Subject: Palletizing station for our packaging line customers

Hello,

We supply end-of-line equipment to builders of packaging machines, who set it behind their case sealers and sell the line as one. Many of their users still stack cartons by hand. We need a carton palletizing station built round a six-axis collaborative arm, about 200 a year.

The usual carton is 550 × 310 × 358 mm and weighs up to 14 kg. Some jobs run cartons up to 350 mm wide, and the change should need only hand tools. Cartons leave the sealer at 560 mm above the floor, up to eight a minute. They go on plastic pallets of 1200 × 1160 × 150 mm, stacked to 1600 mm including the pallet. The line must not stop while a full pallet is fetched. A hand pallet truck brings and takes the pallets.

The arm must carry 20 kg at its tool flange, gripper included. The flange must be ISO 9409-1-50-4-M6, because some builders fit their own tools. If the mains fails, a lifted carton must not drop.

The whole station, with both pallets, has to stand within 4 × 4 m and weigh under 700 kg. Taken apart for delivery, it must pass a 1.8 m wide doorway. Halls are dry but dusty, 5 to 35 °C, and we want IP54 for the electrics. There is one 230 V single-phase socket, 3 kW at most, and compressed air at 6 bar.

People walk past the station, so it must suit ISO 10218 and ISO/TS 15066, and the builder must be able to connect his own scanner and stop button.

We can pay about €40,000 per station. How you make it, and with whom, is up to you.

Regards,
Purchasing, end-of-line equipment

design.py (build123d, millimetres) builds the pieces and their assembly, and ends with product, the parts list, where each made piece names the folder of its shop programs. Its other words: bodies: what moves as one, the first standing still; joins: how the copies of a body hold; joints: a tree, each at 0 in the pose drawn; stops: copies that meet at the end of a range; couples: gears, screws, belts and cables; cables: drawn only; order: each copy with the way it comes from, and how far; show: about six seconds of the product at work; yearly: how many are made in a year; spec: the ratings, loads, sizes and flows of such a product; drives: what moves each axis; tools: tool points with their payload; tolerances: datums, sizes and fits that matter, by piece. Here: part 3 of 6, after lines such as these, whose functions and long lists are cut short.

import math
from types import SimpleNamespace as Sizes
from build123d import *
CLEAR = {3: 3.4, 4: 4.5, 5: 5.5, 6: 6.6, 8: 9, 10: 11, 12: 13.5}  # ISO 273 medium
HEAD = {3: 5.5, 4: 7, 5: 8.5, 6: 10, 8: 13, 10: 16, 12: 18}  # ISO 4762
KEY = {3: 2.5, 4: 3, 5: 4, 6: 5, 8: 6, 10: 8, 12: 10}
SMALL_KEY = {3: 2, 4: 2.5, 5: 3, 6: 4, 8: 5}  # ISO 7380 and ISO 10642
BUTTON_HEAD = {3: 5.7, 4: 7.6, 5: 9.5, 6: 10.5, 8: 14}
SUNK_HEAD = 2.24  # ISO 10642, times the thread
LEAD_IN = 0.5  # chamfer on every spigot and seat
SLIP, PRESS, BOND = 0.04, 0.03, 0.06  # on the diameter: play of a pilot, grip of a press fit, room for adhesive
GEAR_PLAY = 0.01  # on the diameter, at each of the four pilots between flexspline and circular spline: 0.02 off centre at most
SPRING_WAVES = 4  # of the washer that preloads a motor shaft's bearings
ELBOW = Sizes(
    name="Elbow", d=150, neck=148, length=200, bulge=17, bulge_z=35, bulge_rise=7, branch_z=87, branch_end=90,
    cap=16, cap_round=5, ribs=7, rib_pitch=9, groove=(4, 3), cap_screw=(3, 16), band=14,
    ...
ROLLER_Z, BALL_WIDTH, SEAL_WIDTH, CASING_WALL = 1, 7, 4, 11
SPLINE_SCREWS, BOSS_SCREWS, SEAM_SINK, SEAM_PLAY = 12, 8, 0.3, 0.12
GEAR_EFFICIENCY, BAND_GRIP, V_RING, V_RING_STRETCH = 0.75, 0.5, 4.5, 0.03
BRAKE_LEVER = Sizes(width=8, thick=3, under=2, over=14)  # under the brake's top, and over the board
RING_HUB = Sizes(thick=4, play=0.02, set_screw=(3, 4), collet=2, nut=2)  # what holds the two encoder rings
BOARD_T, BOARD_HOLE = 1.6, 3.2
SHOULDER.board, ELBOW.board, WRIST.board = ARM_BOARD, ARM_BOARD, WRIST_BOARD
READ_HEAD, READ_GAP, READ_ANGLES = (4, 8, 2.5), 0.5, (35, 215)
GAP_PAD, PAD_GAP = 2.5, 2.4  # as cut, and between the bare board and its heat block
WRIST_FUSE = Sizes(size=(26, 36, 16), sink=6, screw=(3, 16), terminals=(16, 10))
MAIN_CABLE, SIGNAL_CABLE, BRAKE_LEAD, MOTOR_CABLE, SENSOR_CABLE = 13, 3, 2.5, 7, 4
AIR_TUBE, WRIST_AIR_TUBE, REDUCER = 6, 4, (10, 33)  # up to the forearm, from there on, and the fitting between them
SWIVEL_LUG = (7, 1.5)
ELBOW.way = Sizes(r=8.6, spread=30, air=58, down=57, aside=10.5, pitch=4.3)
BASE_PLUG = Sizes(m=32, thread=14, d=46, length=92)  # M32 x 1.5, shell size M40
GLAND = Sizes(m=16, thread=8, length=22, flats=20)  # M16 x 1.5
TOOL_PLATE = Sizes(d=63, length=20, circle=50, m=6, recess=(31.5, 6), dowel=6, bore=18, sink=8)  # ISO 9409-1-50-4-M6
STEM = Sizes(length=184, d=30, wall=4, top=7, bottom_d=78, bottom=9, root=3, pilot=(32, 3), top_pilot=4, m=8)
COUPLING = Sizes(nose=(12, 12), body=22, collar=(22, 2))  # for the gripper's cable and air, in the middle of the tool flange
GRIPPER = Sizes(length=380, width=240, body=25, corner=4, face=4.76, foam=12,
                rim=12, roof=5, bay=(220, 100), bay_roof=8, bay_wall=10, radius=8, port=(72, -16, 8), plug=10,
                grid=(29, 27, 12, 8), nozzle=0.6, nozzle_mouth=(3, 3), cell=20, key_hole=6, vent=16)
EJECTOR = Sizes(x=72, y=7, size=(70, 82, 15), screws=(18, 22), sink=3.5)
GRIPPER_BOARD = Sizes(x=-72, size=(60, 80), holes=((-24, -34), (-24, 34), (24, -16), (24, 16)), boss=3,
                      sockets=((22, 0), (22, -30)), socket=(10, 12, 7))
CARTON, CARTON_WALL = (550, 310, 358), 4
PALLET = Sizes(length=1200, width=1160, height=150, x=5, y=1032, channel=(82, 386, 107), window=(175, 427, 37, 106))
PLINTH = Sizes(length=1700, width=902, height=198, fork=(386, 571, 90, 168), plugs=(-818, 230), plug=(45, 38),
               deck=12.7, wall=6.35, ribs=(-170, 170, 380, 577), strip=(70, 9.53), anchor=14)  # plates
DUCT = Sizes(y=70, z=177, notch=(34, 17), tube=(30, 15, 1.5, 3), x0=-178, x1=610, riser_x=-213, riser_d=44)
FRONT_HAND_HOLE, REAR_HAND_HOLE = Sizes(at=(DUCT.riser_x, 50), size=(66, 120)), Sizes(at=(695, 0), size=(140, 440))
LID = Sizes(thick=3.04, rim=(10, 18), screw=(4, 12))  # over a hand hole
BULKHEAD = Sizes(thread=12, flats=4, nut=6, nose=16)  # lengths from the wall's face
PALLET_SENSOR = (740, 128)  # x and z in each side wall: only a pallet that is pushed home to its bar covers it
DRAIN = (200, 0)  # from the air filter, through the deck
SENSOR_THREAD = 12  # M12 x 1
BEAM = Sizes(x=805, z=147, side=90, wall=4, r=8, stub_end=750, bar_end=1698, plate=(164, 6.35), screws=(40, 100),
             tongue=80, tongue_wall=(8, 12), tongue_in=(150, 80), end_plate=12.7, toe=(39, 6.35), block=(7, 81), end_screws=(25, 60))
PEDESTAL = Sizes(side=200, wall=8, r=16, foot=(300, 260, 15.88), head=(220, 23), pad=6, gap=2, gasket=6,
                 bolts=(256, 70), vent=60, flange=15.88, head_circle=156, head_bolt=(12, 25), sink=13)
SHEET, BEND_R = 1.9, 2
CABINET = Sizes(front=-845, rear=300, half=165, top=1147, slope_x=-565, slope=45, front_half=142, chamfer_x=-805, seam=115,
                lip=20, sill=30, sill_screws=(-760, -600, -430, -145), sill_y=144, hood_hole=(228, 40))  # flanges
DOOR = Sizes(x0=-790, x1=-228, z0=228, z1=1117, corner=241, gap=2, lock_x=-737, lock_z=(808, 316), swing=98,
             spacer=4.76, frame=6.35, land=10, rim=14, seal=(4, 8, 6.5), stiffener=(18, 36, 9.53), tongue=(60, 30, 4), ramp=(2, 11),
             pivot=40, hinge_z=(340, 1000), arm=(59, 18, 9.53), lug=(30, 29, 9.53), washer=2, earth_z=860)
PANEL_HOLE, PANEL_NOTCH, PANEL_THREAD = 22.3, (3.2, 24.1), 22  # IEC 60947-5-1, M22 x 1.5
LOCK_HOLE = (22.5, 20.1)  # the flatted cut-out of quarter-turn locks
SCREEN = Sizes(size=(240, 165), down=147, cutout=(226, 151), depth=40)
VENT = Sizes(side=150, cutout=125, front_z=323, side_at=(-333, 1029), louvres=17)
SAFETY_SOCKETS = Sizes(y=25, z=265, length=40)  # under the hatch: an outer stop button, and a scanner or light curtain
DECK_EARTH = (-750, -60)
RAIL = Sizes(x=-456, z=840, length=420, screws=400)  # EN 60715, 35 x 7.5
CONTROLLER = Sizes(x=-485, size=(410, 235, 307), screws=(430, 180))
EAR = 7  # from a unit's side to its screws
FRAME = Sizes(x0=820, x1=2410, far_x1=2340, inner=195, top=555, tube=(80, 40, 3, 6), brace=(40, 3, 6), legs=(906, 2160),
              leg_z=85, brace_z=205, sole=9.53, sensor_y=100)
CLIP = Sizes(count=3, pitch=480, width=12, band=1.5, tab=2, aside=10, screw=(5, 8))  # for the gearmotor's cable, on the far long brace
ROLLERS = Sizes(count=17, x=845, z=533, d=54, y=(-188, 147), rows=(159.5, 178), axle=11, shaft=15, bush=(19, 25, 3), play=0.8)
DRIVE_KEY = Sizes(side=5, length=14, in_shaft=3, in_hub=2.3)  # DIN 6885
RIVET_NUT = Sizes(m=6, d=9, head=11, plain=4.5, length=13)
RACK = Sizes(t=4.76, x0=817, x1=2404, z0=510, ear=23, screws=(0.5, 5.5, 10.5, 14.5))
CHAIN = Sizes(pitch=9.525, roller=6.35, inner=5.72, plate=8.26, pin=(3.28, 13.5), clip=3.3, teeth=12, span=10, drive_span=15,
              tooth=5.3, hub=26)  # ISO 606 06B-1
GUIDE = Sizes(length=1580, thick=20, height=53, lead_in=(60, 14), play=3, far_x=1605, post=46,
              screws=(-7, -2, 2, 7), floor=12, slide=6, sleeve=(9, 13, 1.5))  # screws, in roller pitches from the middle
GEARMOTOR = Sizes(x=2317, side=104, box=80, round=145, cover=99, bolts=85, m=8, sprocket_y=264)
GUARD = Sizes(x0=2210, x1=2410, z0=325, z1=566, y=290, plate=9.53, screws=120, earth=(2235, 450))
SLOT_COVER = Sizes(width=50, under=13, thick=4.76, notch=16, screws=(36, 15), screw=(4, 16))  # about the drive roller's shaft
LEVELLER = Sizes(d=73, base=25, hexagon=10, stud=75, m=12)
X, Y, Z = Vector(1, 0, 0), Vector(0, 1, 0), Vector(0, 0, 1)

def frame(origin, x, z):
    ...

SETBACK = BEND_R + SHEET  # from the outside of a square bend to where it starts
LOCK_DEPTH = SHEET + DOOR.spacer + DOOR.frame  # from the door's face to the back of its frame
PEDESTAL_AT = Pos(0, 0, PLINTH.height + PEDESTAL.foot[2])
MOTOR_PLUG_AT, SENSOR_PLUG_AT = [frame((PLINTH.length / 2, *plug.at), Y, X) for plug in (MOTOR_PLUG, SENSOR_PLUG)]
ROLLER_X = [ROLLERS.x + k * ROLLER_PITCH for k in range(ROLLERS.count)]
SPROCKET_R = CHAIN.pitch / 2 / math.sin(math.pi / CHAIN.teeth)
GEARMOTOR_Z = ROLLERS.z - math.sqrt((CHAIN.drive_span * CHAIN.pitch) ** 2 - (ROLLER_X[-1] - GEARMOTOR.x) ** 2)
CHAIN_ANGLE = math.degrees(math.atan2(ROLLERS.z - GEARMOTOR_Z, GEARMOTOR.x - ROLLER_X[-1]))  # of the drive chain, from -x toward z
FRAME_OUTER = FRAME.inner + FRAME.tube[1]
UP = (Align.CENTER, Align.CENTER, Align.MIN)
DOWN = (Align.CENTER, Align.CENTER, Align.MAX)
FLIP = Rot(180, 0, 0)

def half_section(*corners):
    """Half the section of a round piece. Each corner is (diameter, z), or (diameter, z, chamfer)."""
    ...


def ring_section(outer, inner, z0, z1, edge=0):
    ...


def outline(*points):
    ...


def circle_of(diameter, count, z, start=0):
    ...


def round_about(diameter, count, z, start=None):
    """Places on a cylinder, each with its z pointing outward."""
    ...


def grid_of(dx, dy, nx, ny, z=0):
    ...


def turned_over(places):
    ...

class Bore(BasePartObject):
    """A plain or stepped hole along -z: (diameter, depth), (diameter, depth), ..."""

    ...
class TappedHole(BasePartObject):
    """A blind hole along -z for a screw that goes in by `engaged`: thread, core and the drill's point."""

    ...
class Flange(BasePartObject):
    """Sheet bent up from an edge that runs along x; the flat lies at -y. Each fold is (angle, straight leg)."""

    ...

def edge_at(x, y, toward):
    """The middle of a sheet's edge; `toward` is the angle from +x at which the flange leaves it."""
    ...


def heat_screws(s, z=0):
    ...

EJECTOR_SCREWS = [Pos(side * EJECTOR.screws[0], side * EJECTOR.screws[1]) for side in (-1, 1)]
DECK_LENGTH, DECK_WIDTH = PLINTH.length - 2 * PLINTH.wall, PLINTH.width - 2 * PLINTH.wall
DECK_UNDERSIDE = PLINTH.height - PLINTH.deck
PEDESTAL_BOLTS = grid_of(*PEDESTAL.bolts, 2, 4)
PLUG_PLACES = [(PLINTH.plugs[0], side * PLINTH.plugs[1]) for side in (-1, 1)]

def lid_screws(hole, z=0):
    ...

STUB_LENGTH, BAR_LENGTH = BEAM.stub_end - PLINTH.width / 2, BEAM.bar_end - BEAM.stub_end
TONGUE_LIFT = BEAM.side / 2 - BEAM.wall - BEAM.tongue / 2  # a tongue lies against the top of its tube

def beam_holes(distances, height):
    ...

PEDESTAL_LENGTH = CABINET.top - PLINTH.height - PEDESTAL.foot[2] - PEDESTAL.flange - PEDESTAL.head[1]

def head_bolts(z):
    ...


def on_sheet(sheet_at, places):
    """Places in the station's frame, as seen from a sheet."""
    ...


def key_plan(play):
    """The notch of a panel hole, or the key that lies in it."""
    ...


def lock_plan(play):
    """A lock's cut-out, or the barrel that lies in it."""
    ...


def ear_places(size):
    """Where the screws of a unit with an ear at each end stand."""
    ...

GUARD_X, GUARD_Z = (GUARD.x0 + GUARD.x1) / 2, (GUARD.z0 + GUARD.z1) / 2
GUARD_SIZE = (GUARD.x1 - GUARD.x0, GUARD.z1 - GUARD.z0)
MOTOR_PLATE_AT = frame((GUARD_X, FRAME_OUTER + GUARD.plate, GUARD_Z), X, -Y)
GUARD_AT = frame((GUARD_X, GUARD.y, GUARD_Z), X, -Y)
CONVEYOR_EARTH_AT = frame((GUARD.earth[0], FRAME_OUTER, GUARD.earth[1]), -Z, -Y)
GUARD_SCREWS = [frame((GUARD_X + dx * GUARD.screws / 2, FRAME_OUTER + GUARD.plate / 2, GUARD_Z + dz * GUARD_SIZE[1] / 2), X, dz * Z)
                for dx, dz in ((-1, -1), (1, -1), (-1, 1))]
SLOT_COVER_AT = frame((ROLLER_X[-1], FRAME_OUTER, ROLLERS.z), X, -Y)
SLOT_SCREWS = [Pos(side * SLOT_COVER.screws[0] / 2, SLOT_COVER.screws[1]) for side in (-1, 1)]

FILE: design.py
def make_motor_plate():
    width, height = GUARD_SIZE[0] - 2 * SHEET - 1, GUARD_SIZE[1] - 2 * SHEET
    with BuildPart() as plate:
        with BuildSketch():
            Rectangle(width, height)
            with Locations((ROLLER_X[-1] - GUARD_X, ROLLERS.z - GUARD_Z + 25)):  # the drive roller's shaft drops in
                SlotCenterToCenter(50, ROLLERS.shaft + 5, rotation=90, mode=Mode.SUBTRACT)
            with Locations((GEARMOTOR.x - GUARD_X, GEARMOTOR_Z - GUARD_Z)):  # slots, to tighten the chain
                SlotCenterToCenter(6, 30, rotation=90, mode=Mode.SUBTRACT)
                with GridLocations(GEARMOTOR.bolts, GEARMOTOR.bolts, 2, 2):
                    SlotCenterToCenter(6, CLEAR[GEARMOTOR.m], rotation=90, mode=Mode.SUBTRACT)
        extrude(amount=GUARD.plate)
        with Locations(on_sheet(MOTOR_PLATE_AT, [at * Pos(0, 0, -SHEET) for at in GUARD_SCREWS])):
            TappedHole(4, 8 - SHEET)
        with Locations(on_sheet(MOTOR_PLATE_AT, [CONVEYOR_EARTH_AT])):  # M4
            Bore((4, GUARD.plate))
        with Locations(on_sheet(MOTOR_PLATE_AT, [SLOT_COVER_AT * at for at in SLOT_SCREWS])):
            Bore((CLEAR[SLOT_COVER.screw[0]], GUARD.plate))
    return plate.part


def make_slot_cover():
    """Straddles the drive roller's shaft behind the motor plate, and shuts the slot up to the guard's top. What stays open under
    the shaft is 2.5 wide. Its screws' heads lie inside the guard."""
    c, top = SLOT_COVER, GUARD.z1 - SHEET - ROLLERS.z
    with BuildPart() as cover:
        with BuildSketch():
            with Locations((0, -c.under)):
                RectangleRounded(c.width, top + c.under, 3, align=(Align.CENTER, Align.MIN))
                SlotCenterToCenter(2 * c.under, c.notch, rotation=90, mode=Mode.SUBTRACT)
            with Locations(SLOT_SCREWS):
                Circle(c.screw[0] / 2, mode=Mode.SUBTRACT)
        extrude(amount=c.thick)
    return cover.part


def make_chain_guard():
    x, y, relief = GUARD_SIZE[0] / 2 - SETBACK, GUARD_SIZE[1] / 2 - SETBACK, 1
    wall = (90, GUARD.y - FRAME_OUTER - SETBACK)
    with BuildPart() as guard:
        with BuildSketch() as flat:
            Rectangle(2 * x, 2 * y)
            chamfer(flat.vertices(), relief)
        extrude(amount=SHEET)
        with Locations(edge_at(x, 0, 0), edge_at(-x, 0, 180)):
            Flange(2 * (y - relief), wall)
        with Locations(edge_at(0, y, 90), edge_at(0, -y, 270)):
            Flange(2 * (x - relief), wall)
        with Locations(on_sheet(GUARD_AT, GUARD_SCREWS)):
            Bore((CLEAR[4], SHEET))
    return guard.part


def make_gripper_board():
    with BuildPart() as board:
        with BuildSketch():
            RectangleRounded(*GRIPPER_BOARD.size, 3)
            with Locations(*GRIPPER_BOARD.holes):
                Circle(BOARD_HOLE / 2, mode=Mode.SUBTRACT)
        extrude(amount=BOARD_T)
    return board.part


# ================================================================ bought pieces: screws and small parts
def hexagon(across_flats, z):
    with BuildSketch(Plane.XY.offset(z)) as sketch:
        RegularPolygon(across_flats / 2, 6, major_radius=False)
    return sketch.sketch


def make_cap_screw(m, length):  # ISO 4762
    with BuildPart() as screw:
        revolve(half_section((0, -length), (m, -length, 0.3), (m, 0), (HEAD[m], 0), (HEAD[m], m, 0.1 * m), (0, m)), Axis.Z)
        extrude(hexagon(KEY[m], m), -0.55 * m, mode=Mode.SUBTRACT)
    return screw.part


def make_sunk_screw(m, length):  # ISO 10642
    with BuildPart() as screw:
        revolve(half_section((0, -length), (m, -length, 0.3), (m, (1 - SUNK_HEAD) * m / 2), (SUNK_HEAD * m, 0), (0, 0)), Axis.Z)
        extrude(hexagon(SMALL_KEY[m], 0), -0.4 * m, mode=Mode.SUBTRACT)
    return screw.part


def make_button_screw(m, length):  # ISO 7380
    head, top = BUTTON_HEAD[m], 0.55 * m
    with BuildPart() as screw:
        revolve(half_section((0, -length), (m, -length, 0.3), (m, 0), (head, 0), (head, 0.15 * top), (0.78 * head, 0.62 * top),
                             (0.45 * head, top), (0, top)), Axis.Z)
        extrude(hexagon(SMALL_KEY[m], top), -0.6 * top, mode=Mode.SUBTRACT)
    return screw.part


def make_set_screw(m, length):  # ISO 4026
    with BuildPart() as screw:
        revolve(half_section((0, -length), (m, -length, 0.4), (m, 0), (0, 0)), Axis.Z)
        extrude(hexagon(m / 2, 0), -0.4 * length, mode=Mode.SUBTRACT)
    return screw.part


def make_pivot_screw():  # ISO 7379, 8 x 12, M6
    with BuildPart() as screw:
        revolve(half_section((0, -11), (6, -11, 0.5), (6, -2.6), (4.6, -2.6), (4.6, 0), (8, 0), (8, 12), (13, 12), (13, 17.5, 0.5),
                             (0, 17.5)), Axis.Z)
        extrude(hexagon(4, 17.5), -3.3, mode=Mode.SUBTRACT)
    return screw.part


def make_nut(thread, across_flats, height):
    with BuildPart() as nut:
        extrude(hexagon(across_flats, 0), height)
        Hole(thread / 2)
    return nut.part


def make_rivet_nut():
    """Countersunk; drawn as set, with its bulge behind the rail's wall."""
    n, wall = RIVET_NUT, FRAME.tube[2]
    with BuildPart() as nut:
        revolve(half_section((n.m + 1, 0), (n.head, 0), (n.d, (n.d - n.head) / 2), (n.d, -wall), (n.head, -wall), (n.head, -n.plain), (n.d, -n.plain),
                             (n.d, -n.length, 0.5), (n.m, -n.length), (n.m, -n.plain), (n.m + 1, -n.plain)), Axis.Z)
    return nut.part


def make_dowel(d, length):  # ISO 2338
    with BuildPart() as pin:
        revolve(half_section((0, 0), (d, 0, 0.6), (d, length, 0.6), (0, length)), Axis.Z)
    return pin.part


def make_sleeve(outer, inner, length):
    with BuildPart() as sleeve:
        revolve(ring_section(outer, inner, 0, length), Axis.Z)
    return sleeve.part


SLEEVE_LENGTH = GUIDE.floor + 0.1  # so the screw pulls on steel, not on plastic


def make_guide_sleeve():
    (d, flange, thick), length = GUIDE.sleeve, SLEEVE_LENGTH
    with BuildPart() as sleeve:
        revolve(half_section((CLEAR[6], 0), (d, 0, 0.3), (d, length), (flange, length), (flange, length + thick), (CLEAR[6], length + thick)), Axis.Z)
    return sleeve.part


def make_gland(line):
    """Drawn as tightened on a line of this diameter."""
    g = GLAND
    with BuildPart() as gland:
        revolve(half_section((line + 3, -g.thread), (g.m, -g.thread, 0.8), (g.m, 0), (g.flats - 2, 0), (g.flats - 2, g.length, 3),
                             (line, g.length), (line, 8), (line + 3, 8)), Axis.Z)
        for z, height in ((0, 4), (8, 9)):  # the flats of body and cap nut
            with BuildSketch(Plane.XY.offset(z)):
                RegularPolygon(g.flats / 2, 6, major_radius=False)
                Circle(g.m / 2, mode=Mode.SUBTRACT)
            extrude(amount=height)
    return gland.part


def make_bulkhead_socket(plug):
    """Screwed into a wall, whose face lies on z = 0."""
    b = BULKHEAD
    with BuildPart() as socket:
        revolve(half_section((0, -b.thread), (plug.m, -b.thread, 0.8), (plug.m, 0), (plug.nose, 0), (plug.nose, b.nose, 0.5), (0, b.nose)), Axis.Z)
        extrude(hexagon(plug.m + 4, 0), b.flats)
    return socket.part


def make_cable_plug(plug):
    """On its socket, with the same origin."""
    b, d, length = BULKHEAD, plug.d, plug.length
    with BuildPart() as shell:
        revolve(half_section((plug.nose, b.nut), (d, b.nut, 0.5), (d, b.nose + 4, 0.5), (d - 2, b.nose + 4), (d - 2, length - 12),
                             (d - 6, length), (0, length), (0, b.nose), (plug.nose, b.nose)), Axis.Z)
    return shell.part


CLIP_AXIS = (CLIP.aside, MOTOR_CABLE / 2 + CLIP.band)  # beside the screw, and over the face


def make_cable_clip():
    with BuildPart() as clip:
        with BuildSketch(Plane.YZ):
            with Locations(CLIP_AXIS):
                Circle(MOTOR_CABLE / 2 + CLIP.band)
            with Locations((-CLIP.width / 2, 0)):
                Rectangle(CLIP.width / 2 + CLIP.aside, CLIP.tab, align=(Align.MIN, Align.MIN))
            with Locations(CLIP_AXIS):
                Circle(MOTOR_CABLE / 2, mode=Mode.SUBTRACT)
        extrude(amount=CLIP.width / 2, both=True)
        Hole(CLEAR[CLIP.screw[0]] / 2)
    return clip.part


def make_standoff(length):
    with BuildPart() as standoff:
        Cylinder(3.245, length, align=UP)
        chamfer(standoff.edges().filter_by(GeomType.CIRCLE), 0.44)
        with BuildSketch():
            RegularPolygon(5.5 / 2, 6, major_radius=False, rotation=30)
        extrude(amount=length, mode=Mode.INTERSECT)
        revolve(half_section((0, 0), (2.35, 0), (2.35, -0.75), (3, -0.75), (3, -6, 0.3), (0, -6)), Axis.Z)
        with Locations((0, 0, length)):
            Bore((3, 6))
    return standoff.part


# ================================================================ bought pieces in the joints
def make_roller_outer_ring(s):
    b = s.roller
    inner, vee, middle = b.pitch + 0.5, 0.707 * b.roller, b.width / 2
    with BuildPart() as ring:
        revolve(half_section((inner, 0), (b.d - GEAR_PLAY, 0, 0.8), (b.d - GEAR_PLAY, b.width, 0.8), (inner, b.width), (inner, middle + vee),
                             (inner + 2 * vee, middle), (inner, middle - vee)), Axis.Z)  # the V is the rollers' track
        with Locations(turned_over(circle_of(b.outer, b.holes, 0))):
            Bore((HEAD[b.m] + 1, b.sink), (CLEAR[b.m], b.width))
    return ring.part


def make_roller_inner_ring(s):
    b = s.roller
    outer, vee, middle = b.pitch - 0.5, 0.707 * b.roller, b.width / 2
    with BuildPart() as ring:  # the row of crossed rollers is drawn as a ridge
        revolve(half_section((b.bore, 0, 0.8), (outer, 0), (outer, middle - vee), (b.pitch, middle - vee), (b.pitch + 2 * vee, middle),
                             (b.pitch, middle + vee), (outer, middle + vee), (outer, b.width), (b.bore, b.width, 0.8)), Axis.Z)
        with Locations(circle_of(b.inner, b.holes, b.width)):
            Bore((b.m, b.width))
    return ring.part


def make_circular_spline(s):
    g = s.gear
    with BuildPart() as ring:  # the fine teeth are drawn as smooth faces
        revolve(ring_section(g.d - GEAR_PLAY, 1.002 * g.teeth, s.spline_z, s.gear_top, 0.7), Axis.Z)
        with Locations(circle_of(g.circle, SPLINE_SCREWS, s.gear_top, 15)):
            Bore((CLEAR[g.m], g.width))
    return ring.part


def make_flexspline(s):
    g, z = s.gear, s.hub_z
    d, t = 0.993 * g.teeth, 0.012 * g.teeth
    with BuildPart() as cup:
        revolve(half_section((g.bore, z), (g.boss, z), (g.boss, z + t / 2), (d - 8 * t, z + t / 2), (d - t, z + 4 * t), (d - t, s.spline_z - t),
                             (d, s.spline_z), (d, s.gear_top), (d - 3 * t, s.gear_top), (d - 3 * t, z + 4.5 * t), (d - 9 * t, z + 1.5 * t),
                             (g.boss, z + 1.5 * t), (g.boss, z + g.boss_t), (g.bore, z + g.boss_t)), Axis.Z)
        with Locations(circle_of(g.boss_circle, BOSS_SCREWS, z + g.boss_t)):
            Bore((CLEAR[g.boss_screw[0]], g.boss_t))
    return cup.part


def set_screw_places(s, diameter):
    return round_about(diameter, 4, s.spline_z - s.gear.hub[1] / 2, 0)[:2]


def make_wave_generator(s):
    g, top = s.gear, s.gear_top - 1
    ball, race, hub = 0.06 * g.teeth, 0.82 * g.teeth, g.hub[0]
    with BuildPart() as plug:  # its ellipse, a few tenths, and the Oldham coupling between hub and cam aren't drawn
        revolve(half_section((s.shaft_end, s.nose_z), (hub, s.nose_z), (hub, s.spline_z),
                             (0.95 * g.teeth, s.spline_z), (0.95 * g.teeth, top), (race + 0.8 * ball, top), (race + 0.8 * ball, top - ball),
                             (race - 0.8 * ball, top - ball), (race - 0.8 * ball, top), (s.shaft_end, top)), Axis.Z)
        with Locations(circle_of(race, 23, top - ball)):
            Cylinder(ball / 2, 0.8 * ball, align=UP)
        with Locations(set_screw_places(s, hub)):
            Bore((g.set_screw[0], (hub - s.shaft_end) / 2 + 1))
    return plug.part


def make_stator_stack(s):
    m = s.motor
    with BuildPart() as stack:
        revolve(ring_section(m.d, m.gap_d, s.stack_z, s.stack_top, 0.4), Axis.Z)
        with Locations(circle_of(m.gap_d, m.slots, s.stack_z)):  # slot mouths between the teeth
            Box(2.4, 1.2, m.stack, align=UP, mode=Mode.SUBTRACT)
    return stack.part


def make_stator_windings(s):
    m = s.motor
    outer, inner = m.d - 2 * m.rim, m.gap_d + 2.6
    with BuildPart() as windings:
        for root, tip in ((s.stack_z, s.stack_z - m.overhang), (s.stack_top, s.stack_top + m.overhang)):
            revolve(half_section((inner, root), (outer, root), (outer, tip, 0.3 * m.overhang), (inner, tip, 0.3 * m.overhang)), Axis.Z)
            with Locations(circle_of((outer + inner) / 2, m.slots, tip, 180 / m.slots)):  # between the coils
                Box((outer - inner) / 2 + 2, 1, 1.5 * m.overhang, mode=Mode.SUBTRACT)
    return windings.part


def make_rotor(s):
    m = s.motor
    with BuildPart() as rotor:
        revolve(ring_section(m.gap_d - 1.2, m.bore, s.stack_z - 2, s.stack_top + 2, 0.4), Axis.Z)
        with Locations(circle_of(m.gap_d - 1.2, m.poles, s.stack_z - 2)):  # between the magnets
            Box((m.gap_d - m.bore) / 2, 0.5, m.stack + 4, align=UP, mode=Mode.SUBTRACT)
    return rotor.part


def make_ball_inner_ring(s):
    bore, land, middle = s.ball.bore, s.ball.bore + 3.8, BALL_WIDTH / 2
    with BuildPart() as ring:  # the row of balls is drawn as a ridge
        revolve(half_section((bore, 0, 0.4), (land, 0), (land, middle - 1.7), (land + 4, middle - 1.7, 0.8), (land + 4, middle + 1.7, 0.8),
                             (land, middle + 1.7), (land, BALL_WIDTH), (bore, BALL_WIDTH, 0.4)), Axis.Z)
    return ring.part


def make_ball_outer_ring(s):
    d, seal, middle = s.ball.d, s.ball.bore + 4, BALL_WIDTH / 2
    with BuildPart() as ring:  # with its two seals, which lie a little under its faces
        revolve(half_section((seal, 0.3), (d - 4, 0.3), (d - 4, 0), (d, 0, 0.4), (d, BALL_WIDTH, 0.4), (d - 4, BALL_WIDTH),
                             (d - 4, BALL_WIDTH - 0.3), (seal, BALL_WIDTH - 0.3), (seal, middle + 1.73), (seal + 3.9, middle + 1.73, 0.8),
                             (seal + 3.9, middle - 1.73, 0.8), (seal, middle - 1.73)), Axis.Z)
    return ring.part


def make_lip_seal(s):
    """Its back lies on z = 0, its open side faces the grease at +z."""
    d, bore = s.ball.seal, s.ball.bore
    with BuildPart() as seal:
        revolve(half_section((bore + 2, 0), (d, 0, 0.4), (d, SEAL_WIDTH, 0.3), (d - 2, SEAL_WIDTH), (d - 2, 1.2), (bore + 3.6, 1.2),
                             (bore + 3.6, 3.7), (bore + 1.6, 3.7), (bore, 2.9), (bore + 1.8, 1.1)), Axis.Z)
    return seal.part


def make_v_ring(s):
    """Stretched on the cable tube; its lip presses on the wave generator's hub, and keeps the grease out of the hollow shaft."""
    bore, lip, back = s.shank * (1 - V_RING_STRETCH), s.shaft_end + 4, s.nose_z - V_RING
    with BuildPart() as seal:
        revolve(half_section((bore, back), (lip - 2, back), (lip - 2, back + 1.8), (s.shank + 2.4, back + 2.2), (lip, s.nose_z - 0.4),
                             (lip - 1, s.nose_z + 0.15), (bore, back + 2.6)), Axis.Z)
    return seal.part


def make_wave_spring(s):
    outer, inner, thick, height, _ = s.ball.spring
    wave = (height + 0.3 - thick) / 2  # it presses into the casing's lip
    rims = [Edge.make_spline([Vector(d / 2, 0, wave + wave * math.cos(math.radians(SPRING_WAVES * a))).rotate(Axis.Z, a) for a in range(0, 360, 9)],
                             periodic=True) for d in (inner, outer)]
    with BuildPart() as washer:
        extrude(Face.make_surface_from_curves(*rims), thick, dir=Z)
    return washer.part


def make_brake_body(s):
    """Friction plate, armature and magnet in one case, with the disc's room between them. Its release lever comes up past the
    board: with the cap off, a finger holds the brake open, and a spring takes the lever back."""
    b, z, lever = s.brake, s.brake_z, BRAKE_LEVER
    with BuildPart() as body:
        revolve(half_section((b.hub + 2, z), (b.d, z, 0.5), (b.d, s.brake_top, 0.5), (b.hub + 2, s.brake_top), (b.hub + 2, z + 6.2),
                             (b.disc + 2, z + 6.2), (b.disc + 2, z + 2.8), (b.hub + 2, z + 2.8)), Axis.Z)
        with Locations((-b.lever, 0, s.brake_top - lever.under - lever.thick)):  # drawn at rest, without its pivot
            Box(b.lever - b.d / 2 + 0.5, lever.width, lever.thick, align=(Align.MIN, Align.CENTER, Align.MIN))
            Box(lever.thick, lever.width, lever.thick + lever.under + s.board.standoff + lever.over, align=UP)
        with Locations(circle_of(b.circle, 3, s.brake_top, 60)):
            Bore((HEAD[b.screw[0]] + 0.5, b.sink), (CLEAR[b.screw[0]], b.height))
        with Locations(circle_of(s.board.circle, 3, s.brake_top)):  # for the board's standoffs
            Bore((3, 7))
    return body.part


def make_brake_disc(s):
    b, z = s.brake, s.brake_z
    with BuildPart() as disc:
        revolve(half_section((s.shaft_end, z + 1), (b.hub, z + 1), (b.hub, z + 3), (b.disc, z + 3), (b.disc, z + 6), (b.hub, z + 6),
                             (b.hub, z + 12), (s.shaft_end, z + 12)), Axis.Z)
    return disc.part


def ring_screw_places(s, diameter):
    return round_about(diameter, 4, s.motor_ring_z + RING_HUB.thick / 2, 45)[:2]


def make_motor_encoder_ring(s):
    """Slides on the shaft up to a shoulder, and is held by two set screws."""
    inner, outer = s.board.rings
    with BuildPart() as ring:  # a cup, so that its track lies level with the output ring's
        revolve(half_section((s.ring_bore, s.motor_ring_z), (outer, s.motor_ring_z), (outer, s.ring_top), (inner + 2, s.ring_top),
                             (inner + 2, s.shaft_top), (s.ring_bore, s.shaft_top)), Axis.Z)
        with Locations(ring_screw_places(s, outer)):
            Bore((RING_HUB.set_screw[0], (outer - s.ring_bore) / 2 + 1))
    return ring.part


def make_output_encoder_ring(s):
    """Its hub is a slit collet, drawn as its nut closes it on the cable tube. With the nut slack it lifts off by hand."""
    bore, collet, top = s.tube[0] - RING_HUB.play, s.tube[0] + RING_HUB.collet, s.ring_top + RING_HUB.nut
    with BuildPart() as ring:
        revolve(half_section((bore, s.output_ring_z), (s.board.rings[0], s.output_ring_z), (s.board.rings[0], s.ring_top),
                             (collet, s.ring_top), (collet, top), (bore, top)), Axis.Z)
        with Locations(circle_of(s.tube[0], 4, s.ring_top, 45)):
            Box(2 * RING_HUB.collet, 0.6, RING_HUB.nut, align=UP, mode=Mode.SUBTRACT)
    return ring.part


def make_encoder_nut(s):
    with BuildPart() as nut:  # its fine taper thread isn't drawn
        revolve(ring_section(s.board.clamp, s.tube[0] + RING_HUB.collet, s.ring_top, s.ring_top + RING_HUB.nut, 0.2), Axis.Z)
        with Locations(circle_of(s.board.clamp, 4, s.ring_top)):  # for a pin spanner
            Box(1.4, 2.5, RING_HUB.nut, align=UP, mode=Mode.SUBTRACT)
    return nut.part


def make_swivel(board):
    """A push-in elbow over the board, whose top lies on z = 0. Its lug is screwed to a standoff; its stem turns on ball bearings
    with the tube in the bore, so that the joint neither winds nor twists the tube."""
    v, (width, thick), seat = board.swivel, SWIVEL_LUG, board.standoff
    with BuildPart() as swivel:  # the stem is drawn in one with the body
        revolve(half_section((0, v.stem_z), (v.stem, v.stem_z, 0.5), (v.stem, seat - 4), (v.body, seat), (v.body, v.leg_z + v.body / 2, 1),
                             (0, v.leg_z + v.body / 2)), Axis.Z)
        with Locations(frame((0, 0, v.leg_z), Y, X)):
            Cylinder(v.body / 2 - 0.25, v.leg, align=UP)
        with BuildSketch(Plane.XY.offset(seat)):
            with Locations((board.circle / 4 + 1, 0)):
                SlotCenterToCenter(board.circle / 2 - 2, width)
            with Locations((board.circle / 2, 0)):
                Circle(CLEAR[3] / 2, mode=Mode.SUBTRACT)
        extrude(amount=thick)
    return swivel.part


def make_reducer():
    d, length = REDUCER
    with BuildPart() as reducer:
        revolve(half_section((0, -length / 2), (d, -length / 2, 1), (d, length / 2, 1), (0, length / 2)), Axis.Z)
    return reducer.part


def make_read_head():
    with BuildPart() as head:
        Box(*READ_HEAD, align=DOWN)
    return head.part


def make_gap_pad(board):
    """Soft: the transistors, 1 high, sink into it."""
    with BuildPart() as pad:
        Box(*board.heat[1:], GAP_PAD, align=DOWN)
    return pad.part

def make_wrist_fuse():
    """Hangs on the boss of the elbow shell's cap, which has no board under it."""
    with BuildPart() as block:
        Box(*WRIST_FUSE.size, align=DOWN)
        with Locations(heat_screws(ELBOW, -WRIST_FUSE.size[2])):
            Bore((HEAD[WRIST_FUSE.screw[0]] + 0.5, WRIST_FUSE.sink), (CLEAR[WRIST_FUSE.screw[0]], WRIST_FUSE.size[2]))
    return block.part


def make_socket(size):
    """A board socket with its keyed plug in it. The contacts are angled, and the lines leave the plug's hood sideways."""
    depth, width, height = size
    with BuildPart() as socket:
        Box(depth - 1.6, width - 1.6, height, align=UP)
        with Locations((0, 0, 0), (0, 0, 0.55 * height)):  # socket and hood
            Box(depth, width, 0.45 * height, align=UP)
        with Locations((0.8 - depth / 2, 0, 0.45 * height)):  # latch
            Box(1.6, width / 3, 0.1 * height, align=UP)
    return socket.part


# ================================================================ bought pieces in foot and gripper
def make_base_plug():
    """Socket, coupling nut and plug; the cable leaves at its end."""
    m, d, length = BASE_PLUG.m, BASE_PLUG.d, BASE_PLUG.length
    with BuildPart() as plug:
        revolve(half_section((0, -BASE_PLUG.thread), (m, -BASE_PLUG.thread, 0.8), (m, 0), (d - 2, 0), (d - 2, 5), (d - 6, 5), (d - 6, 14),
                             (d, 14, 1), (d, 40, 1), (d - 6, 40), (d - 6, length - 20), (d - 16, length - 14), (d - 16, length, 3), (0, length)), Axis.Z)
    return plug.part


def make_tool_socket():
    """Bonded into the tool plate, whose face lies on z = 0."""
    (nose, reach), (collar, thick), d = COUPLING.nose, COUPLING.collar, TOOL_PLATE.bore - BOND
    floor, top, depth = TOOL_PLATE.recess[1], TOOL_PLATE.length + 3, STEM.top_pilot + reach + 0.3
    with BuildPart() as socket:
        revolve(half_section((nose + 0.1, floor, 1), (d, floor, LEAD_IN), (d, top), (collar, top), (collar, top + thick), (0, top + thick),
                             (0, depth), (nose + 0.1, depth)), Axis.Z)
    return socket.part


def make_tool_plug():
    """Bonded into the stem; it mates when the flange is screwed on."""
    (nose, reach), d, top = COUPLING.nose, STEM.d - 2 * STEM.wall - BOND, STEM.top_pilot
    with BuildPart() as plug:
        revolve(half_section((0, top - COUPLING.body), (d, top - COUPLING.body, LEAD_IN), (d, top), (nose, top), (nose, top + reach, 1),
                             (0, top + reach)), Axis.Z)
    return plug.part


def make_ejector():
    length, width, height = EJECTOR.size
    port_z = GRIPPER.port[1] + GRIPPER.bay_roof
    with BuildPart() as ejector:
        Box(length, width, height, align=DOWN)
        with Locations(frame((0, width / 2, port_z), X, Y)):  # the vacuum nipple, with its O-ring
            Cylinder(GRIPPER.port[2] / 2 - 0.02, 10, align=UP)
            with Locations((0, 0, 10)):
                Bore((5.5, 20))
        with Locations([at * Pos(0, 0, -height) * FLIP for at in EJECTOR_SCREWS]):
            Bore((HEAD[3] + 0.5, EJECTOR.sink), (CLEAR[3], height))
    return ejector.part


def make_gauge_plug():
    with BuildPart() as plug:
        revolve(half_section((0, -8), (GRIPPER.plug, -8, 0.6), (GRIPPER.plug, 0), (0, 0)), Axis.Z)
        extrude(hexagon(5, 0), -4, mode=Mode.SUBTRACT)
    return plug.part


def make_silencer():
    with BuildPart() as plug:
        revolve(half_section((0, -GRIPPER.bay_roof), (GRIPPER.vent, -GRIPPER.bay_roof, 0.8), (GRIPPER.vent, 0), (0, 0)), Axis.Z)
        extrude(hexagon(6, 0), -3, mode=Mode.SUBTRACT)
    return plug.part


# ================================================================ bought pieces on the cabinet
def barrel(depth):
    """Corners of the threaded barrel that holds a fitting in its panel; the panel's face lies on z = 0."""
    return (0, -depth), (PANEL_THREAD, -depth, 0.8), (PANEL_THREAD, 0)


def make_push_button():
    with BuildPart() as button:
        revolve(half_section(*barrel(30), (26, 0), (26, 1.5), (22, 4), (17, 4), (17, 3), (16, 3), (16, 5.5, 0.6), (0, 5.5)), Axis.Z)
    return button.part


def make_data_socket():
    with BuildPart() as socket:
        revolve(half_section(*barrel(30), (0, 0)), Axis.Z)
        with BuildSketch():
            RectangleRounded(30, 30, 4)
        extrude(amount=6)
    return socket.part


def make_stop_collar():
    with BuildPart() as collar:
        revolve(half_section(*barrel(18), (29.5, 0), (29.5, 11, 1), (16.2, 11), (16.2, -4), (0, -4)), Axis.Z)
        extrude(key_plan(0.2), 0.2 - SHEET)
    return collar.part


def make_stop_head():
    with BuildPart() as head:
        revolve(half_section((0, 0), (16, 0), (16, 17), (26, 17), (32, 22), (32, 29), (24, 33), (0, 34)), Axis.Z)
    return head.part


def make_contact_block(size):
    """Its ring screws on the end of a barrel, behind the nut."""
    with BuildPart() as block:
        with Locations((0, 0, -12)):
            Box(*size, align=DOWN)
            Bore((PANEL_THREAD, 6))
    return block.part


def make_isolator_plate():
    with BuildPart() as plate:
        with BuildSketch():
            RectangleRounded(64, 64, 4)
        extrude(amount=12)
        revolve(half_section(*barrel(18), (0, 0)), Axis.Z)
        extrude(key_plan(0.2), 0.2 - SHEET)
        with Locations((0, 0, 12)):
            Bore((8.2, 20))
    return plate.part


def make_isolator_knob():
    with BuildPart() as knob:
        revolve(half_section((0, -8), (8, -8), (8, 12.2), (54, 12.2), (52, 26, 2), (0, 26)), Axis.Z)
        with BuildSketch(Plane.XY.offset(26)):
            RectangleRounded(12, 48, 4)
        extrude(amount=14, taper=4)
    return knob.part


def make_lamp_base():
    with BuildPart() as base:
        revolve(half_section(*barrel(20), (45, 0), (45, 20), (0, 20)), Axis.Z)
    return base.part


def make_lamp_dome():
    with BuildPart() as dome:
        with Locations((0, 0, 20)):
            Cylinder(22, 28, align=UP)
        fillet(dome.edges().group_by(Axis.Z)[-1], 21)
    return dome.part


def make_rear_fitting(d, length):
    with BuildPart() as fitting:
        revolve(half_section(*barrel(16), (d - 4, 0), (d - 4, 18), (d, 18), (d, 36), (d - 5, 36), (d - 5, length - 14), (d - 10, length - 14),
                             (d - 11, length), (0, length)), Axis.Z)
        extrude(hexagon(26, 0), 5)
    return fitting.part


def make_safety_socket():
    """With the bridging plug that stands in it until a guard is connected."""
    length = SAFETY_SOCKETS.length
    with BuildPart() as socket:
        revolve(half_section(*barrel(16), (12, 0), (12, 8), (15, 8), (15, 20), (13, 20), (13, length, 1), (0, length)), Axis.Z)
        extrude(hexagon(26, 0), 5)
    return socket.part


def make_air_inlet():
    with BuildPart() as inlet:
        add(make_rear_fitting(20, 65))
        with Locations((0, 0, 27)):  # the stop cock's stem and lever
            Cylinder(4, 24, rotation=(-90, 0, 0), align=UP)
        with Locations((0, 24, 22)):
            Box(10, 4, 34, align=UP)
    return inlet.part


def catch(width, height, z):
    """Spring catches on two sides of a case, which pass the cut-out and spread behind the sheet."""
    with BuildPart() as catches:
        for side in (-1, 1):
            ramp = outline((side * (width / 2 - 1), z), (side * (width / 2 + 1), z), (side * (width / 2 - 1), z - 8))
            extrude(Plane.XZ * ramp, height / 4, both=True)
    return catches.part


def make_vent():
    v, case = VENT, VENT.cutout - 1
    with BuildPart() as vent:
        with BuildSketch():
            RectangleRounded(v.side, v.side, 4)
        extrude(amount=7, taper=15)
        Box(case, case, 18, align=DOWN)
        with Locations((0, 0, -1)):
            Box(case - 4, case - 4, 17, align=DOWN, mode=Mode.SUBTRACT)
        with GridLocations(0, (case - 8) / (v.louvres - 1), 1, v.louvres):  # slots between the louvres
            Box(case - 6, 3.4, 15, mode=Mode.SUBTRACT)
        add(catch(case, case, -SHEET))
    return vent.part


def make_fan():
    with BuildPart() as fan:
        with BuildSketch(Plane.XY.offset(-18)):
            RectangleRounded(122, 122, 5)
            Circle(58, mode=Mode.SUBTRACT)
            Circle(24)
            with PolarLocations(41, 7):
                Rectangle(40, 16)
        extrude(amount=-38)
    return fan.part


def make_touchscreen():
    width, height = SCREEN.cutout[0] - 1, SCREEN.cutout[1] - 1
    with BuildPart() as screen:
        with BuildSketch():
            RectangleRounded(*SCREEN.size, 3)
        extrude(amount=2.5)
        Box(width, height, SCREEN.depth, align=DOWN)
        add(catch(width, height, -SHEET))
    return screen.part


def make_lock_barrel():
    end = 0.2 - LOCK_DEPTH
    with BuildPart() as lock:
        revolve(half_section((12.2, end), (PANEL_THREAD, end, 0.8), (PANEL_THREAD, 0), (30, 0), (30, 6, 1.5), (17.2, 6), (17.2, 0), (12.2, 0)), Axis.Z)
        with BuildSketch():  # the two flats
            Circle(LOCK_HOLE[0])
            add(lock_plan(0.1), mode=Mode.SUBTRACT)
        extrude(amount=end, mode=Mode.SUBTRACT)
    return lock.part


LOCK_SCREW_AT = Pos(0, 0, -LOCK_DEPTH - DOOR.tongue[2]) * FLIP


def make_lock_spindle():
    with BuildPart() as spindle:
        revolve(half_section((0, -LOCK_DEPTH), (12, -LOCK_DEPTH), (12, 0.1), (17, 0.1), (17, 5), (0, 5)), Axis.Z)
        Box(8, 8, LOCK_DEPTH + DOOR.tongue[2], align=DOWN)
        with Locations((0, 0, 5)):  # key slot
            Box(11, 3, 3, align=DOWN, mode=Mode.SUBTRACT)
        with Locations(LOCK_SCREW_AT):
            Bore((5, 10))
    return spindle.part


def make_lock_tongue():
    """The ramp round its tip draws the door onto its seal."""
    (reach, width, thick), (rise, run) = DOOR.tongue, DOOR.ramp
    with BuildPart() as tongue:
        with BuildSketch(Plane.XY.offset(-LOCK_DEPTH - rise)) as plan:
            with Locations(((reach - width / 2) / 2, 0)):
                SlotOverall(reach + width / 2, width)
        extrude(amount=rise - thick)
        extrude(plan.sketch, rise, taper=math.degrees(math.atan2(run, rise)))
        with BuildSketch(Plane.XY.offset(-LOCK_DEPTH)):
            Circle(width / 2)
        extrude(amount=-thick)
        Box(8, 8, LOCK_DEPTH + thick, align=DOWN, mode=Mode.SUBTRACT)
    return tongue.part


def make_grommet(d, wall, lines):
    """Its membrane grips each of the (diameter, place) lines."""
    with BuildPart() as grommet:
        revolve(half_section((0, 2), (d + 4, 2, 1), (d + 4, 0), (d, 0), (d, -wall), (d + 1.6, -wall), (d - 1, -wall - 3), (d - 5, -wall - 3),
                             (d - 5, 0), (0, 0)), Axis.Z)
        for line, at in lines:
            with Locations(at):
                Hole(line / 2)
    return grommet.part


def make_deck_plug():  # its ribs, 1 over the hole's size, are drawn as bent in it
    head, hole = PLINTH.plug
    with BuildPart() as plug:
        revolve(half_section((0, 3), (head, 3, 1.5), (head, 0), (hole + PRESS, 0), (hole + PRESS, -11, 1), (hole - 4, -11), (hole - 4, 0), (0, 0)), Axis.Z)
    return plug.part


# ================================================================ bought pieces in the cabinet
def make_controller():
    length, width, height = CONTROLLER.size
    with BuildPart() as case:
        Box(length, width, height, align=UP)
        Box(CONTROLLER.screws[0] + 20, width - 20, 3, align=UP)
        with Locations(grid_of(*CONTROLLER.screws, 2, 2, 3)):
            Bore((CLEAR[6], 3))
        with Locations([(0, width / 2, z) for z in range(60, 240, 15)]):  # cooling slots
            Box(length - 120, 6, 6, mode=Mode.SUBTRACT)
    return case.part


def make_tray_unit(size):
    width, height, depth = size
    with BuildPart() as unit:
        Box(width, height, depth, align=UP)
        chamfer(unit.edges().group_by(Axis.Z)[-1], 2)
        Box(width + 4 * EAR, min(height, 30) if height <= 100 else height, 2, align=UP)
        with Locations([at * Pos(0, 0, 2) for at in ear_places(size)]):
            Bore((CLEAR[4], 2))
    return unit.part


def make_mounting_rail():  # EN 60715, 35 x 7.5
    hat = outline((-17.5, 7.5), (-12.5, 7.5), (-12.5, 1), (12.5, 1), (12.5, 7.5), (17.5, 7.5), (17.5, 6.5), (13.5, 6.5), (13.5, 0),
                  (-13.5, 0), (-13.5, 6.5), (-17.5, 6.5))
    with BuildPart() as rail:
        extrude(Plane.YZ * hat, RAIL.length / 2, both=True)
        with Locations(grid_of(RAIL.screws, 0, 2, 1, 1)):
            Bore((CLEAR[4], 1))
    return rail.part


def make_rail_unit(size):
    """Switchgear with its foot clipped round the rail, whose back lies on z = 0."""
    width, height, depth = size
    with BuildPart() as unit:
        with Locations((0, 0, 4)):
            Box(width, height, 0.7 * depth, align=UP)
            Box(width, 45, depth, align=UP)  # the nose, with lever or lamps
            Box(width, 33.8, 3.5, align=UP, mode=Mode.SUBTRACT)  # between the two catches
        with Locations((0, 0, 6.5)):
            Box(width, 35, 1, align=UP, mode=Mode.SUBTRACT)
    return unit.part


def make_earth_lug():
    with BuildPart() as lug:
        Cylinder(4.5, 1, align=UP)
        with Locations((10, 0)):
            Box(14, 4, 1, align=UP)
        with Locations((14, 0)):
            Box(10, 5, 5, align=UP)
        Hole(2.15)
    return lug.part


def make_sensor():
    with BuildPart() as sensor:
        revolve(half_section((0, 0), (SENSOR_THREAD, 0, 0.5), (SENSOR_THREAD, -45), (10, -45), (10, -55), (0, -55)), Axis.Z)
    return sensor.part


# ================================================================ bought pieces on the conveyor
def sprocket_section():
    with BuildSketch() as sketch:
        Circle(SPROCKET_R + 1.8)
        with PolarLocations(SPROCKET_R, CHAIN.teeth):
            Circle(CHAIN.roller / 2 + 0.15, mode=Mode.SUBTRACT)
    return sketch.sketch


def make_drive_key():  # DIN 6885, form A
    with BuildPart() as key:
        with BuildSketch():
            SlotOverall(DRIVE_KEY.length, DRIVE_KEY.side)
        extrude(amount=DRIVE_KEY.side)
    return key.part


def key_place(sprocket_z):
    """The floor of a shaft's keyway, a quarter turn from the sprocket's set screw."""
    return Rot(0, 0, CHAIN_ANGLE + 90) * frame((ROLLERS.shaft / 2 - DRIVE_KEY.in_shaft, 0, sprocket_z - DRIVE_KEY.length / 2), Z, X)


def make_roller(driven=False):
    """Along z, which is the station's y: tube, and a head with two sprockets. The drive roller is fast on its shaft."""
    r, end = ROLLERS, FRAME.inner - RACK.t - ROLLERS.bush[2] - ROLLERS.play
    start = -end if driven else r.y[0]
    with BuildPart() as roller:
        revolve(half_section((0, start), (r.d, start, 1.5), (r.d, r.y[1], 1.5), (CHAIN.hub, r.y[1]), (CHAIN.hub, end), (0, end)), Axis.Z)
        for row in r.rows:
            extrude(Pos(0, 0, row) * sprocket_section(), CHAIN.tooth / 2, both=True)
        if driven:
            revolve(half_section((0, 1.5 - FRAME.inner), (r.shaft - SLIP, 1.5 - FRAME.inner, 1), (r.shaft - SLIP, GEARMOTOR.sprocket_y + 6, 1),
                                 (0, GEARMOTOR.sprocket_y + 6)), Axis.Z)
            add(key_place(GEARMOTOR.sprocket_y) * make_drive_key(), mode=Mode.SUBTRACT)
        else:
            Hole(r.axle / 2 + 2.1)
    return roller.part


def make_roller_axle():
    with BuildPart() as axle:
        extrude(hexagon(ROLLERS.axle, 0), FRAME.inner - ROLLERS.play, both=True)
        Cylinder(ROLLERS.axle / 2 + 2, 2 * (FRAME.inner - RACK.t - ROLLERS.play))
    return axle.part


def make_bush():
    d, collar, thick = ROLLERS.bush
    with BuildPart() as bush:
        revolve(half_section((ROLLERS.shaft, thick), (collar, thick), (collar, 0), (d + 0.05, 0), (d + 0.05, 0.2 - RACK.t, 0.4),
                             (ROLLERS.shaft, 0.2 - RACK.t)), Axis.Z)
    return bush.part


def make_chain(span):
    """A closed loop round two equal sprockets, at x = 0 and `span` pitches further on. Its connecting link's clip lies at -z."""
    c, far = CHAIN, span * CHAIN.pitch
    half = [Vector(k * c.pitch, SPROCKET_R) for k in range(span)]
    half += [Vector(far, 0) + Vector(0, SPROCKET_R).rotate(Axis.Z, -k * 360 / c.teeth) for k in range(c.teeth // 2)]
    pins = half + [Vector(far, 0) - pin for pin in half]
    links = [Location((p + q) / 2, (0, 0, math.degrees(math.atan2(q.Y - p.Y, q.X - p.X)))) for p, q in zip(pins, pins[1:] + pins[:1])]
    with BuildPart() as chain:
        for places, z in ((links[::2], c.inner / 2), (links[1::2], c.inner / 2 + 1.3)):
            with BuildSketch(Plane.XY.offset(z), Plane.XY.offset(-z - 1.3)):
                with Locations(places):
                    SlotCenterToCenter(c.pitch, c.plate)
            extrude(amount=1.3)
        with Locations(pins):
            Cylinder(c.roller / 2, c.inner)
            Cylinder(c.pin[0] / 2, c.pin[1])
        with Locations(pins[1:3]):
            Cylinder(c.pin[0] / 2, c.pin[1] / 2 + c.clip, align=DOWN)
        with BuildSketch(Plane.XY.offset(-c.pin[1] / 2 - 1)):
            with Locations(links[1]):
                SlotCenterToCenter(c.pitch, c.roller)
        extrude(amount=-1)
    return chain.part


SPROCKET_HUB = (27, 16)


def make_drive_sprocket():
    hub, length = SPROCKET_HUB
    with BuildPart() as sprocket:
        extrude(sprocket_section(), CHAIN.tooth / 2, both=True)
        Cylinder(hub / 2, length, align=DOWN)
        Hole(ROLLERS.shaft / 2)
        Box(DRIVE_KEY.side, ROLLERS.shaft / 2 + DRIVE_KEY.in_hub, 2 * length, align=(Align.CENTER, Align.MIN, Align.CENTER), mode=Mode.SUBTRACT)
        with Locations(round_about(hub, 1, 5 - length, 0)):
            Bore((5, hub / 2))
    return sprocket.part


def make_gearmotor():
    """Its flange lies on z = 0, the shaft leaves at +z."""
    g = GEARMOTOR
    with BuildPart() as motor:
        for z, length in ((0, g.box), (-g.box - g.round, g.cover)):
            with BuildSketch(Plane.XY.offset(z)):
                RectangleRounded(g.side, g.side, 6)
            extrude(amount=-length)
        Cylinder(g.side / 2 - 4, g.box + g.round, align=DOWN)
        Bore((ROLLERS.shaft + 0.1, 30))
        with Locations(grid_of(g.bolts, g.bolts, 2, 2)):
            Bore((g.m, 20))
    return motor.part


def make_gearmotor_shaft():
    end = GEARMOTOR.sprocket_y - FRAME_OUTER + 6
    with BuildPart() as shaft:
        revolve(half_section((0, -29.9), (ROLLERS.shaft - SLIP, -29.9), (ROLLERS.shaft - SLIP, end, 1), (0, end)), Axis.Z)
        add(key_place(GEARMOTOR.sprocket_y - FRAME_OUTER) * make_drive_key(), mode=Mode.SUBTRACT)
    return shaft.part


def make_leveller():
    f = LEVELLER
    with BuildPart() as foot:
        revolve(half_section((0, 0), (f.d, 0, 1), (f.d, f.base, 1.5), (f.m, f.base), (f.m, f.base + f.hexagon + f.stud, 0.8),
                             (0, f.base + f.hexagon + f.stud)), Axis.Z)
        extrude(hexagon(17, f.base), f.hexagon)
    return foot.part


def make_tube_plug():  # its ribs, 1 over the tube's bore, are drawn as bent in it
    height, width, wall, r = FRAME.tube
    with BuildPart() as plug:
        with BuildSketch():
            RectangleRounded(width, height, r)
        extrude(amount=3)
        with BuildSketch():
            RectangleRounded(width - 2 * wall + PRESS, height - 2 * wall + PRESS, r - wall)
            RectangleRounded(width - 2 * wall - 4, height - 2 * wall - 4, 1, mode=Mode.SUBTRACT)
        extrude(amount=-12)
    return plug.part


# ================================================================ what the station works on
def make_pallet():
    p = PALLET
    (c0, c1, c_top), (w0, w1, w_bottom, w_top) = p.channel, p.window
    with BuildPart() as pallet:
        with BuildSketch():
            RectangleRounded(p.length, p.width, 6)
        extrude(amount=p.height)
        with GridLocations(0, c0 + c1, 1, 2):
            Box(p.length, c1 - c0, c_top, align=UP, mode=Mode.SUBTRACT)
        with Locations(grid_of(w0 + w1, 0, 2, 1, w_bottom)):
            Box(w1 - w0, p.width, w_top - w_bottom, align=UP, mode=Mode.SUBTRACT)
    return pallet.part


def make_carton():
    with BuildPart() as carton:
        Box(*CARTON, align=UP)
        fillet(carton.edges(), 3)
        with Locations((0, 0, CARTON_WALL)):
            Box(*[size - 2 * CARTON_WALL for size in CARTON], align=UP, mode=Mode.SUBTRACT)
        with Locations((0, 0, CARTON[2])):  # where the flaps meet
            Box(CARTON[0], 2, 2 * CARTON_WALL, mode=Mode.SUBTRACT)
    return carton.part


# ================================================================ where each copy stands, and the order of assembly
PLACES, BODIES, JOINS = {}, {"frame": []}, []


def direction(at, way=Z):
    return (at * Pos(way)).position - at.position


class Bench:
    """The steps of one group. `way` is where a piece comes from, in the piece's own coordinates."""

    def __init__(self, name):
        self.name, self.steps = name, []

    def enter(self, name, body, at):
        PLACES.setdefault(name, []).append(at)
        BODIES.setdefault(body, []).append(f"{name}-{len(PLACES[name])}")
        return BODIES[body][-1]

    def step(self, copies, way, travel):
        self.steps.append({"put": copies, "from": way, "travel": travel} if self.steps else {"put": copies})

    def put(self, name, body, at, travel=40, way=Z, join=None, onto=()):
        copy = self.enter(name, body, at)
        self.step([copy], direction(at, way), travel)
        JOINS.extend([copy, other, join] for other in onto)
        return copy

    def each(self, name, body, places, travel=40, way=Z, join=None, onto=()):
        """Many copies; those that come the same way share a step."""
        copies, last = [], None
        for at in places:
            if last is not None and (direction(at, way) - last).length < 1e-6:
                copies.append(self.enter(name, body, at))
                self.steps[-1]["put"].append(copies[-1])
                JOINS.extend([copies[-1], other, join] for other in onto)
            else:
                copies.append(self.put(name, body, at, travel, way, join, onto))
            last = direction(at, way)
        return copies

    def unit(self, parts, at, travel=40, way=Z):
        """The (name, body) parts of one bought unit, which go in together."""
        copies = [self.enter(name, body, at) for name, body in parts]
        self.step(copies, direction(at, way), travel)
        return copies

    def fit(self, group, way, travel):
        self.steps.append({"group": group.name, "steps": group.steps})
        self.step(["@" + group.name], way, travel)

    def lead(self, name, body, at, *path):
        """A piece whose way in has corners: the moves from its place outward."""
        self.steps.append({"put": [self.enter(name, body, at)], "path": list(path)})

    def wrap(self, name, body, at, how):
        copy = self.enter(name, body, at)
        self.steps.append({"put": [copy], "in_place": how})
        return copy


def cap_screw(m, length):
    return f"Cap screw M{m}x{length}"


def sunk_screw(m, length):
    return f"Sunk screw M{m}x{length}"


def button_screw(m, length):
    return f"Button screw M{m}x{length}"


def on(at, places):
    return [at * place for place in places]


def earth(bench, body, at, travel=30):
    """A ring terminal under a screw of its own, on a spot that is masked in coating."""
    bench.put("Earth lug", body, at, travel)
    bench.put(button_screw(4, 6), body, at * Pos(0, 0, 1), travel)


station = Bench("station")

# ---------------------------------------------------------------- plinth: MIG welded, then powder coated
deck = station.put("Deck", "frame", Pos(0, 0, DECK_UNDERSIDE))
ribs = [station.put("Plinth rib", "frame", frame((x - PLINTH.wall / 2, 0, 0), Y, X), 400, X, "weld", [deck]) for x in PLINTH.ribs]
station.put("Cable duct", "frame", frame((DUCT.x0, DUCT.y, DECK_UNDERSIDE - DUCT.tube[1] / 2), Y, X), 1100, Z, "weld", [deck])
front_wall = station.put("Plinth front", "frame", frame((-PLINTH.length / 2, 0, 0), Y, X), 40, -Z, "weld", [deck])
rear_wall = station.put("Plinth rear", "frame", frame((DECK_LENGTH / 2, 0, 0), Y, X), 40, Z, "weld", [deck])
station.put("Anchor strip", "frame", Pos(-DECK_LENGTH / 2, 0), 950, Y, "weld", [front_wall])
for side, y in ((-1, -DECK_WIDTH / 2), (1, PLINTH.width / 2)):
    wall = station.put("Plinth side", "frame", frame((0, y, 0), X, -Y), 40, -side * Z, "weld", [deck, front_wall, rear_wall, *ribs])
    stub_at = frame((BEAM.x, side * PLINTH.width / 2, BEAM.z), -side * X, side * Y)
    stub = station.put("Beam stub", "frame", stub_at, 40, Z, "weld", [wall])
    plate_at = frame((BEAM.x, side * BEAM.stub_end, BEAM.z + BEAM.side / 2), -side * X, Z)
    station.put("Beam plate", "frame", plate_at, 20, Z, "weld", [stub])

pallet_sensors = [frame((PALLET_SENSOR[0], side * (PLINTH.width / 2 - 0.5), PALLET_SENSOR[1]), X, side * Y) for side in (-1, 1)]
station.each("Light sensor", "frame", pallet_sensors, 70)
station.put("Motor socket", "frame", MOTOR_PLUG_AT, 30)
station.put("Sensor socket", "frame", SENSOR_PLUG_AT, 30)
lids = []
for name, hole in (("Gland plate", FRONT_HAND_HOLE), ("Deck cover", REAR_HAND_HOLE)):  # after the cables are drawn through the duct
    lids.append(station.put(name, "frame", Pos(0, 0, PLINTH.height), 20))
    station.each(sunk_screw(*LID.screw), "frame", lid_screws(hole, PLINTH.height + LID.thick), 20)
station.put("Deck grommet", "frame", Pos(DUCT.riser_x, DUCT.y, PLINTH.height + LID.thick), 30, Z, "snap", lids[:1])
station.put("Tube gland", "frame", Pos(*DRAIN, PLINTH.height), 20)
DECK_EARTH_AT = Pos(*DECK_EARTH, PLINTH.height)
earth(station, "frame", DECK_EARTH_AT)
station.each("Deck plug", "frame", [Pos(x, y, PLINTH.height) for x, y in PLUG_PLACES], 20, Z, "press", [deck])

for side, label in ((-1, "near"), (1, "far")):  # the locating bars, each with a tongue at one end and a foot at the other
    bar_at = frame((BEAM.x, side * BEAM.stub_end, BEAM.z), -side * X, side * Y)
    end_at = bar_at * Pos(0, 0, BAR_LENGTH)
    bar_group, foot_group = Bench(f"{label} locating bar"), Bench(f"{label} bar foot")
    bar = bar_group.put("Locating bar", "frame", bar_at)
    bar_group.put("Bar tongue", "frame", bar_at * Pos(0, TONGUE_LIFT), 100, -Z, "weld", [bar])
    station.fit(bar_group, side * Y, 170)
    station.each(sunk_screw(6, 20), "frame", on(bar_at, beam_holes([-z for z in BEAM.screws], BEAM.side / 2 + BEAM.plate[1])))
    end_plate = foot_group.put("Bar end plate", "frame", end_at * Pos(0, -BEAM.z))
    foot_group.put("Foot tongue", "frame", end_at * Pos(0, TONGUE_LIFT), 20, -Z, "weld", [end_plate])
    foot_group.put("Bar toe", "frame", frame((BEAM.x, side * (BEAM.bar_end + BEAM.end_plate), 0), side * X, Z), 20, Y, "weld", [end_plate])
    block_at = frame((BEAM.x, side * (BEAM.bar_end - FRAME.tube[1] / 2), BEAM.block[0]), side * X, Z)
    foot_group.put("Pallet stop", "frame", block_at, 100, -Y, "weld", [end_plate])
    station.fit(foot_group, side * Y, 100)
    station.each(button_screw(8, 12), "frame", on(end_at, beam_holes([-z for z in BEAM.end_screws], BEAM.side / 2)))

# ---------------------------------------------------------------- pedestal: MIG welded and powder coated; its milled head is bolted on
pedestal = Bench("pedestal")
pedestal_foot = pedestal.put("Pedestal foot", "frame", Pos(0, 0, PLINTH.height))
pedestal_tube = pedestal.put("Pedestal tube", "frame", PEDESTAL_AT, 20, Z, "weld", [pedestal_foot])
pedestal.put("Pedestal flange", "frame", PEDESTAL_AT * Pos(0, 0, PEDESTAL_LENGTH), 20, Z, "weld", [pedestal_tube])
station.fit(pedestal, Z, 40)
station.each(cap_screw(12, 30), "frame", on(PEDESTAL_AT, PEDESTAL_BOLTS), 50)
pedestal_head = station.put("Pedestal head", "frame", Pos(0, 0, CABINET.top - PEDESTAL.head[1]), 20)
station.each(cap_screw(*PEDESTAL.head_bolt), "frame", head_bolts(CABINET.top - PEDESTAL.sink), 50)
